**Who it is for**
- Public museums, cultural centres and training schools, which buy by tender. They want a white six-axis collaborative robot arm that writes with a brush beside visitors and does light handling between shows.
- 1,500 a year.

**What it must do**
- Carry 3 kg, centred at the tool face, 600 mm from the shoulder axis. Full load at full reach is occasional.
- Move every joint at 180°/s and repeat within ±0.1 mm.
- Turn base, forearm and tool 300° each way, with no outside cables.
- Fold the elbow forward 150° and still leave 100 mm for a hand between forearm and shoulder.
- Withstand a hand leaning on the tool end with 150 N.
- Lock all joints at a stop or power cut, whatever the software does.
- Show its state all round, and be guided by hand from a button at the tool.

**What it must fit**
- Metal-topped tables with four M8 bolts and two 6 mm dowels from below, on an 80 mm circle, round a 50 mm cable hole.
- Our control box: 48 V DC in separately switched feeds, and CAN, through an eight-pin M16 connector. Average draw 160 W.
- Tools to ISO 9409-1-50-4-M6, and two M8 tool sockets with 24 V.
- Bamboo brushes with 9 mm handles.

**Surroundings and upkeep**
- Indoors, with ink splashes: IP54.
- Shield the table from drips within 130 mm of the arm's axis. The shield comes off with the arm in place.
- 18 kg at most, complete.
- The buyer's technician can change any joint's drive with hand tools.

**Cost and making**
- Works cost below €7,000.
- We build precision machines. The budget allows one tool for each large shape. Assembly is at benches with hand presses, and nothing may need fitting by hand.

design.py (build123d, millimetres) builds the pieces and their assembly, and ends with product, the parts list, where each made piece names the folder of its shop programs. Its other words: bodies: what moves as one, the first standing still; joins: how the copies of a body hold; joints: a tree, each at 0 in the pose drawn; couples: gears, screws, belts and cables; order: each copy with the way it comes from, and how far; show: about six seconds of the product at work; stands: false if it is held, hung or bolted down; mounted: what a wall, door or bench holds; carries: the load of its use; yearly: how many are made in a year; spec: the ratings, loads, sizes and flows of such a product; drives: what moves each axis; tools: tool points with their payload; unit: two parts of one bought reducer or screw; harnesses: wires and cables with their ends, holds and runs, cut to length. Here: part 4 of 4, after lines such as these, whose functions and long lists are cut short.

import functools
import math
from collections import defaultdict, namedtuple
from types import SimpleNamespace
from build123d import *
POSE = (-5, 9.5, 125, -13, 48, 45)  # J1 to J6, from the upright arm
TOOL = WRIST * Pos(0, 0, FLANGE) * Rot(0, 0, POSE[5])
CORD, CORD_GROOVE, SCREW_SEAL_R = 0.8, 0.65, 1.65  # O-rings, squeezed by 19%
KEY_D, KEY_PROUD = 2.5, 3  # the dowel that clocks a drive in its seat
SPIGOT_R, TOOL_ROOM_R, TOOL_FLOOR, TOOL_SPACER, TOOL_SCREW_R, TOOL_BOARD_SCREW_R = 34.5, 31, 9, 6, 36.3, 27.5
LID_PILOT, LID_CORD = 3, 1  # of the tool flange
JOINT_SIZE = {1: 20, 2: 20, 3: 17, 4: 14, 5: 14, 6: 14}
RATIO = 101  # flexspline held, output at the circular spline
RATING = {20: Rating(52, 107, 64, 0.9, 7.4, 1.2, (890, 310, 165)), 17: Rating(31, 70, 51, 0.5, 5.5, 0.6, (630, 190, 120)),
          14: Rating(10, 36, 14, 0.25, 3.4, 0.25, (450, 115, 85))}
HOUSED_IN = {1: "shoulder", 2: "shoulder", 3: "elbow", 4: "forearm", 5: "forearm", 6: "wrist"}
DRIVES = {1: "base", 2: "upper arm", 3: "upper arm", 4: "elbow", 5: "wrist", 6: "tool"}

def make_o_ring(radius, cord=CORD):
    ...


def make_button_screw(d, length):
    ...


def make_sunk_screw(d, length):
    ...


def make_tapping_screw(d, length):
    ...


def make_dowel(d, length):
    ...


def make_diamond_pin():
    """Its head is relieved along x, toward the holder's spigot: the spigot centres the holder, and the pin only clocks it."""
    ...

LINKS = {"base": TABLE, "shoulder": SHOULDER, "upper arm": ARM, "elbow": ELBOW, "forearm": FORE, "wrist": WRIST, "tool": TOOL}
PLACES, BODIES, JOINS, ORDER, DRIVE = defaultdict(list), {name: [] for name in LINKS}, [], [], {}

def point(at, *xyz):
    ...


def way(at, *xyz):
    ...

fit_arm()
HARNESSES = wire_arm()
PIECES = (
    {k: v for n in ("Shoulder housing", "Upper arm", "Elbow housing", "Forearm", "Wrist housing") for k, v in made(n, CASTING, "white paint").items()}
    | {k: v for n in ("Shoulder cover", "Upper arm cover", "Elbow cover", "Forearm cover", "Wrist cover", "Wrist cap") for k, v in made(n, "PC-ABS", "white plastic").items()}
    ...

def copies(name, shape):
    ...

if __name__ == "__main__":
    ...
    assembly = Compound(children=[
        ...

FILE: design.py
        *copies("Earth screw", make_button_screw(4, 8)),  # Earth screw
        *copies("Light screw", make_tapping_screw(2.2, 8)),  # Light screw
        *copies("Screw O-ring", make_o_ring(SCREW_SEAL_R)),  # Screw O-ring
        *copies("Flange O-ring", make_o_ring(TOOL_ROOM_R + LID_CORD / 2, LID_CORD)),  # Flange O-ring
        *copies("Ring screw", make_sunk_screw(2, 6)),  # Ring screw
        *copies("Dowel 2.5x12", make_dowel(2.5, 12)),  # Dowel 2.5x12
        *copies("Dowel 2.5x8", make_dowel(KEY_D, 8)),  # Dowel 2.5x8
        *copies("Dowel 3x12", make_dowel(3, 12)),  # Dowel 3x12
        *copies("Dowel 3x16", make_dowel(3, 16)),  # Dowel 3x16
        *copies("Diamond pin", make_diamond_pin()),  # Diamond pin
    ])

# From the upright arm: travel each way, and degrees a second. The offset elbow folds forward past the shoulder, but would meet it backward beyond 140.
# On a table the controller also keeps the arm off the top: J2 has the ends of its travel only on a pedestal, without the plate.
# Everywhere it keeps the arm out of the poses that leave a hand less than 100 mm, the ends of J3's travel among them.
TRAVEL = {1: (-360, 360, 180), 2: (-135, 135, 180), 3: (-140, 175, 180), 4: (-360, 360, 180), 5: (-175, 175, 200), 6: (-360, 360, 200)}
CHAIN = list(LINKS)
AXIS = {j: way(LINKS[CHAIN[j]], *((0, 1, 0) if j in (2, 3, 5) else (0, 0, 1))) for j in TRAVEL}
SHOW = [((44.1, -3.2, -10.3, 13, 11, -180), 0.9), ((44.1, 6.3, -2, 13, -6.7, -360), 0.9), ((61.4, 16.8, -35, -12, 24.6, -200), 0.8), ((0.9, 4.1, -5, 13, -1.6, -40), 0.8),
        ((0.9, 8.5, -2.8, 13, -8.2, 0), 0.2), ((-28.9, 7, 4.4, 24.2, -8.5, -30), 0.5),
        ((-8.7, 16.1, -22.7, 13, 4.1, -10), 0.3), ((-8.7, 19.3, -20.9, 13, -0.9, -10), 0.2), ((-12.8, 0.2, 11.7, 16.7, -19.8, -10), 0.3), ((9.4, -7.7, 15.5, -4.8, -17, 20), 0.3),
        ((-11.5, 1, 1.9, 13, -5.4, -10), 0.3), ((-12.6, 3.7, 4.8, 13, -11, -10), 0.2), ((-34.5, -2.8, 19.1, 24.4, -12.8, -40), 0.5), ((0, 0, 0, 0, 0, 0), 0.5)]

product = {
    "name": "Six-axis collaborative robot arm with calligraphy brush",
    "yearly": 1500,
    "pieces": PIECES,
    "bodies": BODIES,
    "joins": JOINS,
    "joints": [{"name": f"J{j}", "type": "hinge", "on": CHAIN[j - 1], "moves": CHAIN[j], "at": point(DRIVE[j].at, 0, 0, 15), "axis": AXIS[j],
                "range": [low - POSE[j - 1], high - POSE[j - 1]]} for j, (low, high, _) in TRAVEL.items()]
    + [{"name": f"J{j} rotor", "type": "hinge", "on": HOUSED_IN[j], "moves": f"J{j} rotor", "at": point(DRIVE[j].at), "axis": AXIS[j]} for j in TRAVEL],
    "couples": [{"follows": f"J{j} rotor", "drive": f"J{j}", "ratio": RATIO if DRIVES[j] == CHAIN[j] else -RATIO, "between": [c.cam, c.output], "unit": True} for j, c in DRIVE.items()],
    "drives": [{"joint": f"J{j}", "by": [c.stator, c.rotor], "rated": RATING[JOINT_SIZE[j]].rated, "peak": RATING[JOINT_SIZE[j]].peak, "speed": TRAVEL[j][2], "brake": True} for j, c in DRIVE.items()],
    "tools": [{"on": "Tool flange-1", "at": point(TOOL), "payload_kg": 3}],
    "harnesses": HARNESSES,
    "order": ORDER,
    "show": [{"move": {f"J{j}": angle for j, angle in zip(TRAVEL, angles)}, "seconds": seconds} for angles, seconds in SHOW],
    "carries": [{"on": ["Tool flange-1"], "newtons": 30}],
    "stands": False,
    "mounted": ["Base-1", "Table plate-1", "Table plate-2", *(copy for copy in BODIES["base"] if copy.startswith("Plate screw"))],
    "spec": {"grams": 15500, "volts": 48, "watts": 160, "ip": 54,  # an estimate: 14 kg for the arm, the rest for plate, holder and brush
             "loads": [{"on": "Tool flange-1", "newtons": 150, "way": [0, 0, -1], "at": point(TOOL)}],  # a hand that leans on it
             "mates": [["Tool flange-1", "PCD 50"], ["Base-1", "PCD 80"]]},
}
